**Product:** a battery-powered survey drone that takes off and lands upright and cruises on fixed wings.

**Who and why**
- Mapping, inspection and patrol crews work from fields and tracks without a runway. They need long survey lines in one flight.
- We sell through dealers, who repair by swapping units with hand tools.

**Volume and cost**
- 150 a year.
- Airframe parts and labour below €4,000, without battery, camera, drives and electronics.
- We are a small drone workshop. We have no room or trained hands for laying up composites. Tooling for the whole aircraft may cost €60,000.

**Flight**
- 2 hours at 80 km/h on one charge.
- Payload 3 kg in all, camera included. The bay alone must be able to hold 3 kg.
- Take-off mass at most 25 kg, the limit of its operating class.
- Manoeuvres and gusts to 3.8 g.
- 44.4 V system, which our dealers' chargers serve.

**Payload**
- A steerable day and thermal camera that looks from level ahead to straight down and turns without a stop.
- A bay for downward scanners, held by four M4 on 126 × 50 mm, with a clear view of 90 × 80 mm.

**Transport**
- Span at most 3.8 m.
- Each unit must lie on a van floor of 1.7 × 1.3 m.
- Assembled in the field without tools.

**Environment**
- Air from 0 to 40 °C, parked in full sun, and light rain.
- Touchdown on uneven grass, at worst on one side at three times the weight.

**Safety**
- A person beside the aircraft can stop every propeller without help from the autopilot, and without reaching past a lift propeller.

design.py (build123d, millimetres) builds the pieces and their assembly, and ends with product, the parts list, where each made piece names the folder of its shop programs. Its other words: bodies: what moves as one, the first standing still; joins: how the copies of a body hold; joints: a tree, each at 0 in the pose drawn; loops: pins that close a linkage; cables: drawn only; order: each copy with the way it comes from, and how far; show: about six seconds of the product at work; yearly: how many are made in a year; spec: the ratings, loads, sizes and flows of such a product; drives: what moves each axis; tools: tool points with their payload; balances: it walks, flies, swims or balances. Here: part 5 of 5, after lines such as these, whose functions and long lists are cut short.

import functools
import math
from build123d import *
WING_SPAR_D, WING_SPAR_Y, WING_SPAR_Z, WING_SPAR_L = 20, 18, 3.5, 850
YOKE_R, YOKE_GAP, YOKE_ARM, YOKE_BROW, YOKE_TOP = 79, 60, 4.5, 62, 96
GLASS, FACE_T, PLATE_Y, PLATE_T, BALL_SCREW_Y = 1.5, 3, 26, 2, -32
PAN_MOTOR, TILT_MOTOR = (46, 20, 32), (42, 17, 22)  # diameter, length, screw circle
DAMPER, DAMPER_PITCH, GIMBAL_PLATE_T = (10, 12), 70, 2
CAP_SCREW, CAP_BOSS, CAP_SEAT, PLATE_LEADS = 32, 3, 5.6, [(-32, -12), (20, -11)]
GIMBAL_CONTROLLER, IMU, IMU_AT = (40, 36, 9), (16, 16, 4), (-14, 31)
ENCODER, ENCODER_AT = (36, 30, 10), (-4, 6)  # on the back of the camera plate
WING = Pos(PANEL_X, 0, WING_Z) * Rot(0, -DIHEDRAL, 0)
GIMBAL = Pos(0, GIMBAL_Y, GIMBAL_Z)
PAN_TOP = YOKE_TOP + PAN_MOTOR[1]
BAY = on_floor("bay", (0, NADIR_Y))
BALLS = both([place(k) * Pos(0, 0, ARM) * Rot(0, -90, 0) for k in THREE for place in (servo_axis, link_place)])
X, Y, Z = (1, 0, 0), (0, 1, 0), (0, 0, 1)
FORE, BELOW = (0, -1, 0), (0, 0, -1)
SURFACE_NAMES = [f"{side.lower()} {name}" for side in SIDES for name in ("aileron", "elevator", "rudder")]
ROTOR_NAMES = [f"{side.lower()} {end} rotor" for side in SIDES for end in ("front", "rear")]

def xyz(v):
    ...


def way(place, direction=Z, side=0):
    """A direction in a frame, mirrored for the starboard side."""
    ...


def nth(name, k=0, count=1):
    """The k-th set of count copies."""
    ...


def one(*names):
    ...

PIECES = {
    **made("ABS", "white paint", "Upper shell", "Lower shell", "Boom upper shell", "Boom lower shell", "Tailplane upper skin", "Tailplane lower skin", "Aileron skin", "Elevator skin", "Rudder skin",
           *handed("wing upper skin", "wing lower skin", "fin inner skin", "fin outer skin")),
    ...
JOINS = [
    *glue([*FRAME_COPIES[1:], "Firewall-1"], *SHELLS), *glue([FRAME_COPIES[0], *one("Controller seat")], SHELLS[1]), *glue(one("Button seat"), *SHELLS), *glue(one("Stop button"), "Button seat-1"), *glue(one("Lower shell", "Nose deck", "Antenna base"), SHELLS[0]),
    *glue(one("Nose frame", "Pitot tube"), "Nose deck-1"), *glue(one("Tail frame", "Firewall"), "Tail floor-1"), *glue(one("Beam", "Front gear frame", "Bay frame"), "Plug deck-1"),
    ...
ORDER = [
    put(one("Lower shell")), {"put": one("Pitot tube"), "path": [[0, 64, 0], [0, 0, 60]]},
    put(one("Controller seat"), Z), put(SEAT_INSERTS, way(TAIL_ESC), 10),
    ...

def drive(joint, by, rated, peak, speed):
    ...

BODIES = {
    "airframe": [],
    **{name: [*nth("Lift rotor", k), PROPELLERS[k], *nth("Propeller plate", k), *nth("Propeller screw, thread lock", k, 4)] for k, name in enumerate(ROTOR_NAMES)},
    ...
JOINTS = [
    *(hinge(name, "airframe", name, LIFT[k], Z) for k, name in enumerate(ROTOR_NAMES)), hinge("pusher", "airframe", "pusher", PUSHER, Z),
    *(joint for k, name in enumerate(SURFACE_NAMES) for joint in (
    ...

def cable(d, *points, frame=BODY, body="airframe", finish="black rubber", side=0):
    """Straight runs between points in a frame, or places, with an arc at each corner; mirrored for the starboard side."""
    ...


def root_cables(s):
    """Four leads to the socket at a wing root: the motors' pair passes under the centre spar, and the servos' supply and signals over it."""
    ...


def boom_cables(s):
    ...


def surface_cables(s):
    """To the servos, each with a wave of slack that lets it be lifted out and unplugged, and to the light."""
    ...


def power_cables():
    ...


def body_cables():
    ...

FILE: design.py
def gimbal_cables():
    yoke, ball_side, top, arm = dict(frame=GIMBAL, body="yoke"), dict(frame=GIMBAL, body="camera ball"), YOKE_TOP - 8, (YOKE_TOP + YOKE_BROW) / 2
    down = lambda s: [(s * 20, 40, top), (s * 36, 30, arm + 4), (s * 48, 0, arm), (s * 69.5, 0, arm), (s * 69.5, 0, 26), (s * 75, 0, 0)]
    (x0, z0), (x1, z1), behind = *PLATE_LEADS, PLATE_Y + PLATE_T + ENCODER[2] / 2
    sensor_ends = [[(x1 - 1, 2, z1 - 1), (14, -4, -20)], [(x1 + 1, 2, z1 - 1), (25.5, -4, -20)], [(x1 - 1, 7, z1 + 1), (8, 7, -8.5), (-18, 7, -8.5), (-18, 7, -2)], [(x1 + 1, 4, z1 + 1), (x1 + 1, 0, -4)]]
    return [
        cable(2, (11, 0, PAN_TOP + 3), (20, 0, PAN_TOP + 6), (34, 0, PAN_TOP + 6), (34, 0, PAN_TOP - 7), (PAN_MOTOR[0] / 2, 0, PAN_TOP - 7), frame=GIMBAL),
        cable(3, (0, 0, PAN_TOP + GIMBAL_PLATE_T - 24), (0, 0, top - 14), (0, 38, top - 14), (0, 42, top - 4), **yoke),
        cable(2.5, *down(1), (YOKE_GAP + 5, 0, 0), (YOKE_GAP, 0, 4.5), **yoke),
        cable(2.5, *down(-1), (-51, 0, 0), (-44, 0, 0), (x0, 2, z0), (x0, behind + 4, z0), (x0, behind + 1, 10), (ENCODER_AT[0] - ENCODER[0] / 2, behind, 14), frame=GIMBAL, body=["yoke"] * 7 + ["camera ball"] * 5),
        cable(1.5, (-10, behind + 5, 14), (-10, behind + 12, 14), (IMU_AT[0], behind + 10, IMU_AT[1]), (IMU_AT[0], PLATE_Y + PLATE_T + IMU[2], IMU_AT[1]), **ball_side),
        *(cable(1.5, (4 + 2 * k, behind + 5, 2 * k), (4 + 2 * k, behind + 12 + 2 * k, 2 * k), (end[0][0], behind + 12 + 2 * k, end[0][2]), *end, **ball_side) for k, end in enumerate(sensor_ends)),
    ]


product = {
    "name": "VTOL fixed-wing survey drone",
    "yearly": 150,
    "balances": True,
    "pieces": PIECES,
    "bodies": BODIES,
    "joins": JOINS,
    "joints": JOINTS,
    "loops": [{"between": [f"{name} pushrod", f"{name} servo"], "at": xyz(BALLS[2 * k]), "axis": way(BALLS[2 * k])} for k, name in enumerate(SURFACE_NAMES)],
    "drives": [
        *(drive(name, [*nth("Lift stator", k), *nth("Lift rotor", k)], 2.2, 3.6, 39000) for k, name in enumerate(ROTOR_NAMES)),
        drive("pusher", one("Pusher stator", "Pusher rotor"), 1.8, 2.6, 48000),
        *(drive(name, [*nth("Servo", k), *nth("Servo arm", k)], 0.5, 1.2, 400) for k, name in enumerate(SURFACE_NAMES)),
        drive("pan", one("Pan stator", "Pan rotor"), 0.12, 0.3, 100), drive("tilt", one("Tilt stator", "Tilt rotor"), 0.1, 0.2, 100),
    ],
    "tools": [{"on": "Bay floor-1", "at": xyz(BAY), "payload_kg": 3}],
    # Rails. Battery: 44.4 V, 18 A in cruise, 90 A in hover, 145 A in transition and 290 A for seconds, by two 25 mm2 leads through the anti-spark plug to the battery switch, which measures it.
    #   The stop button's contact is the switch's enable: pressed, or with its lead broken, it takes the supply off all five speed controllers, whatever the autopilot does.
    #   44.4 V, 45 A a side (120 A for seconds): two 10 mm2 leads to each wing root, then two of 6 mm2 and a throttle wire to each speed controller, and three phases of 5 mm2 to its motor.
    #   44.4 V, 18 A (54 A in transition): two 6 mm2 leads and a throttle wire to the tail controller, and three phases of 5 mm2 to the pusher.
    #   44.4 V, 5 A: the switch's fused tap, ahead of its cut, to the power board. Each of the board's six 5 A converters has its own fuse:
    #   8 V, 4.3 A: both ailerons' servos (2 A each stalled, encoders inside) and both lights. 8 V, 4 A, twice: the elevator and rudder servo of one side. Their signals come from the autopilot.
    #   12 V, 1 A: the data link. 12 V, 4 A: the bay's socket, and through the slip ring the gimbal controller, its two motors with their encoders, and the video encoder.
    #   The video encoder gives 12 V to the zoom camera and 5 V to the other three sensors, and sends their video by Ethernet through the slip ring to the data link, as does the bay's socket.
    #   5 V, 2 A: the autopilot, which feeds and reads both antennas and the airspeed sensor, and triggers the payload.
    # The three clear ones are hoses, for the pitot and the two gutters
    "cables": [*power_cables(), *body_cables(), *(lead for s in (0, 1) for part in (root_cables, boom_cables, surface_cables) for lead in part(s)), *gimbal_cables()],
    "order": ORDER,
    "show": [
        {"move": {name: 18 * s for name, s in zip(SURFACE_NAMES, (1, 1, 1, -1, 1, -1))}, "seconds": 0.7},
        {"move": {name: -18 * s for name, s in zip(SURFACE_NAMES, (1, 1, 1, -1, 1, -1))}, "seconds": 0.7},
        {"move": {**{name: 0 for name in SURFACE_NAMES}, **{name: 1080 * hand for name, hand in zip(ROTOR_NAMES, (-1, 1, 1, -1))}}, "seconds": 1.6, "steady": True},
        {"move": {**{name: 1800 * hand for name, hand in zip(ROTOR_NAMES, (-1, 1, 1, -1))}, "pusher": 720, "tilt": 40, "pan": -60}, "seconds": 1.4, "steady": True},
        {"move": {"pusher": 1800, "tilt": 85, "pan": 120}, "seconds": 1.8, "steady": True},
    ],
    "spec": {
        "size": [3380, None, None], "volts": 44.4, "run_hours": 2,
        "grams": 22260,  # 13 kg, the 8.06 kg battery, and an estimate of 1.2 kg for the camera ball
        "loads": [  # full thrust of a lift rotor and of the pusher; payload, battery and an outer wing's lift at 3.8 g
            {"on": "Motor plate-1", "newtons": 120, "way": Z}, {"on": "Pusher stator-1", "newtons": 100, "way": FORE},
            {"on": "Bay floor-1", "newtons": 112, "way": BELOW}, {"on": "Battery-1", "newtons": 300, "way": BELOW},
            {"on": "Wing spar-1", "newtons": 220, "way": Z, "at": xyz(WING * Pos(445, WING_SPAR_Y, WING_SPAR_Z))}],
    },
}
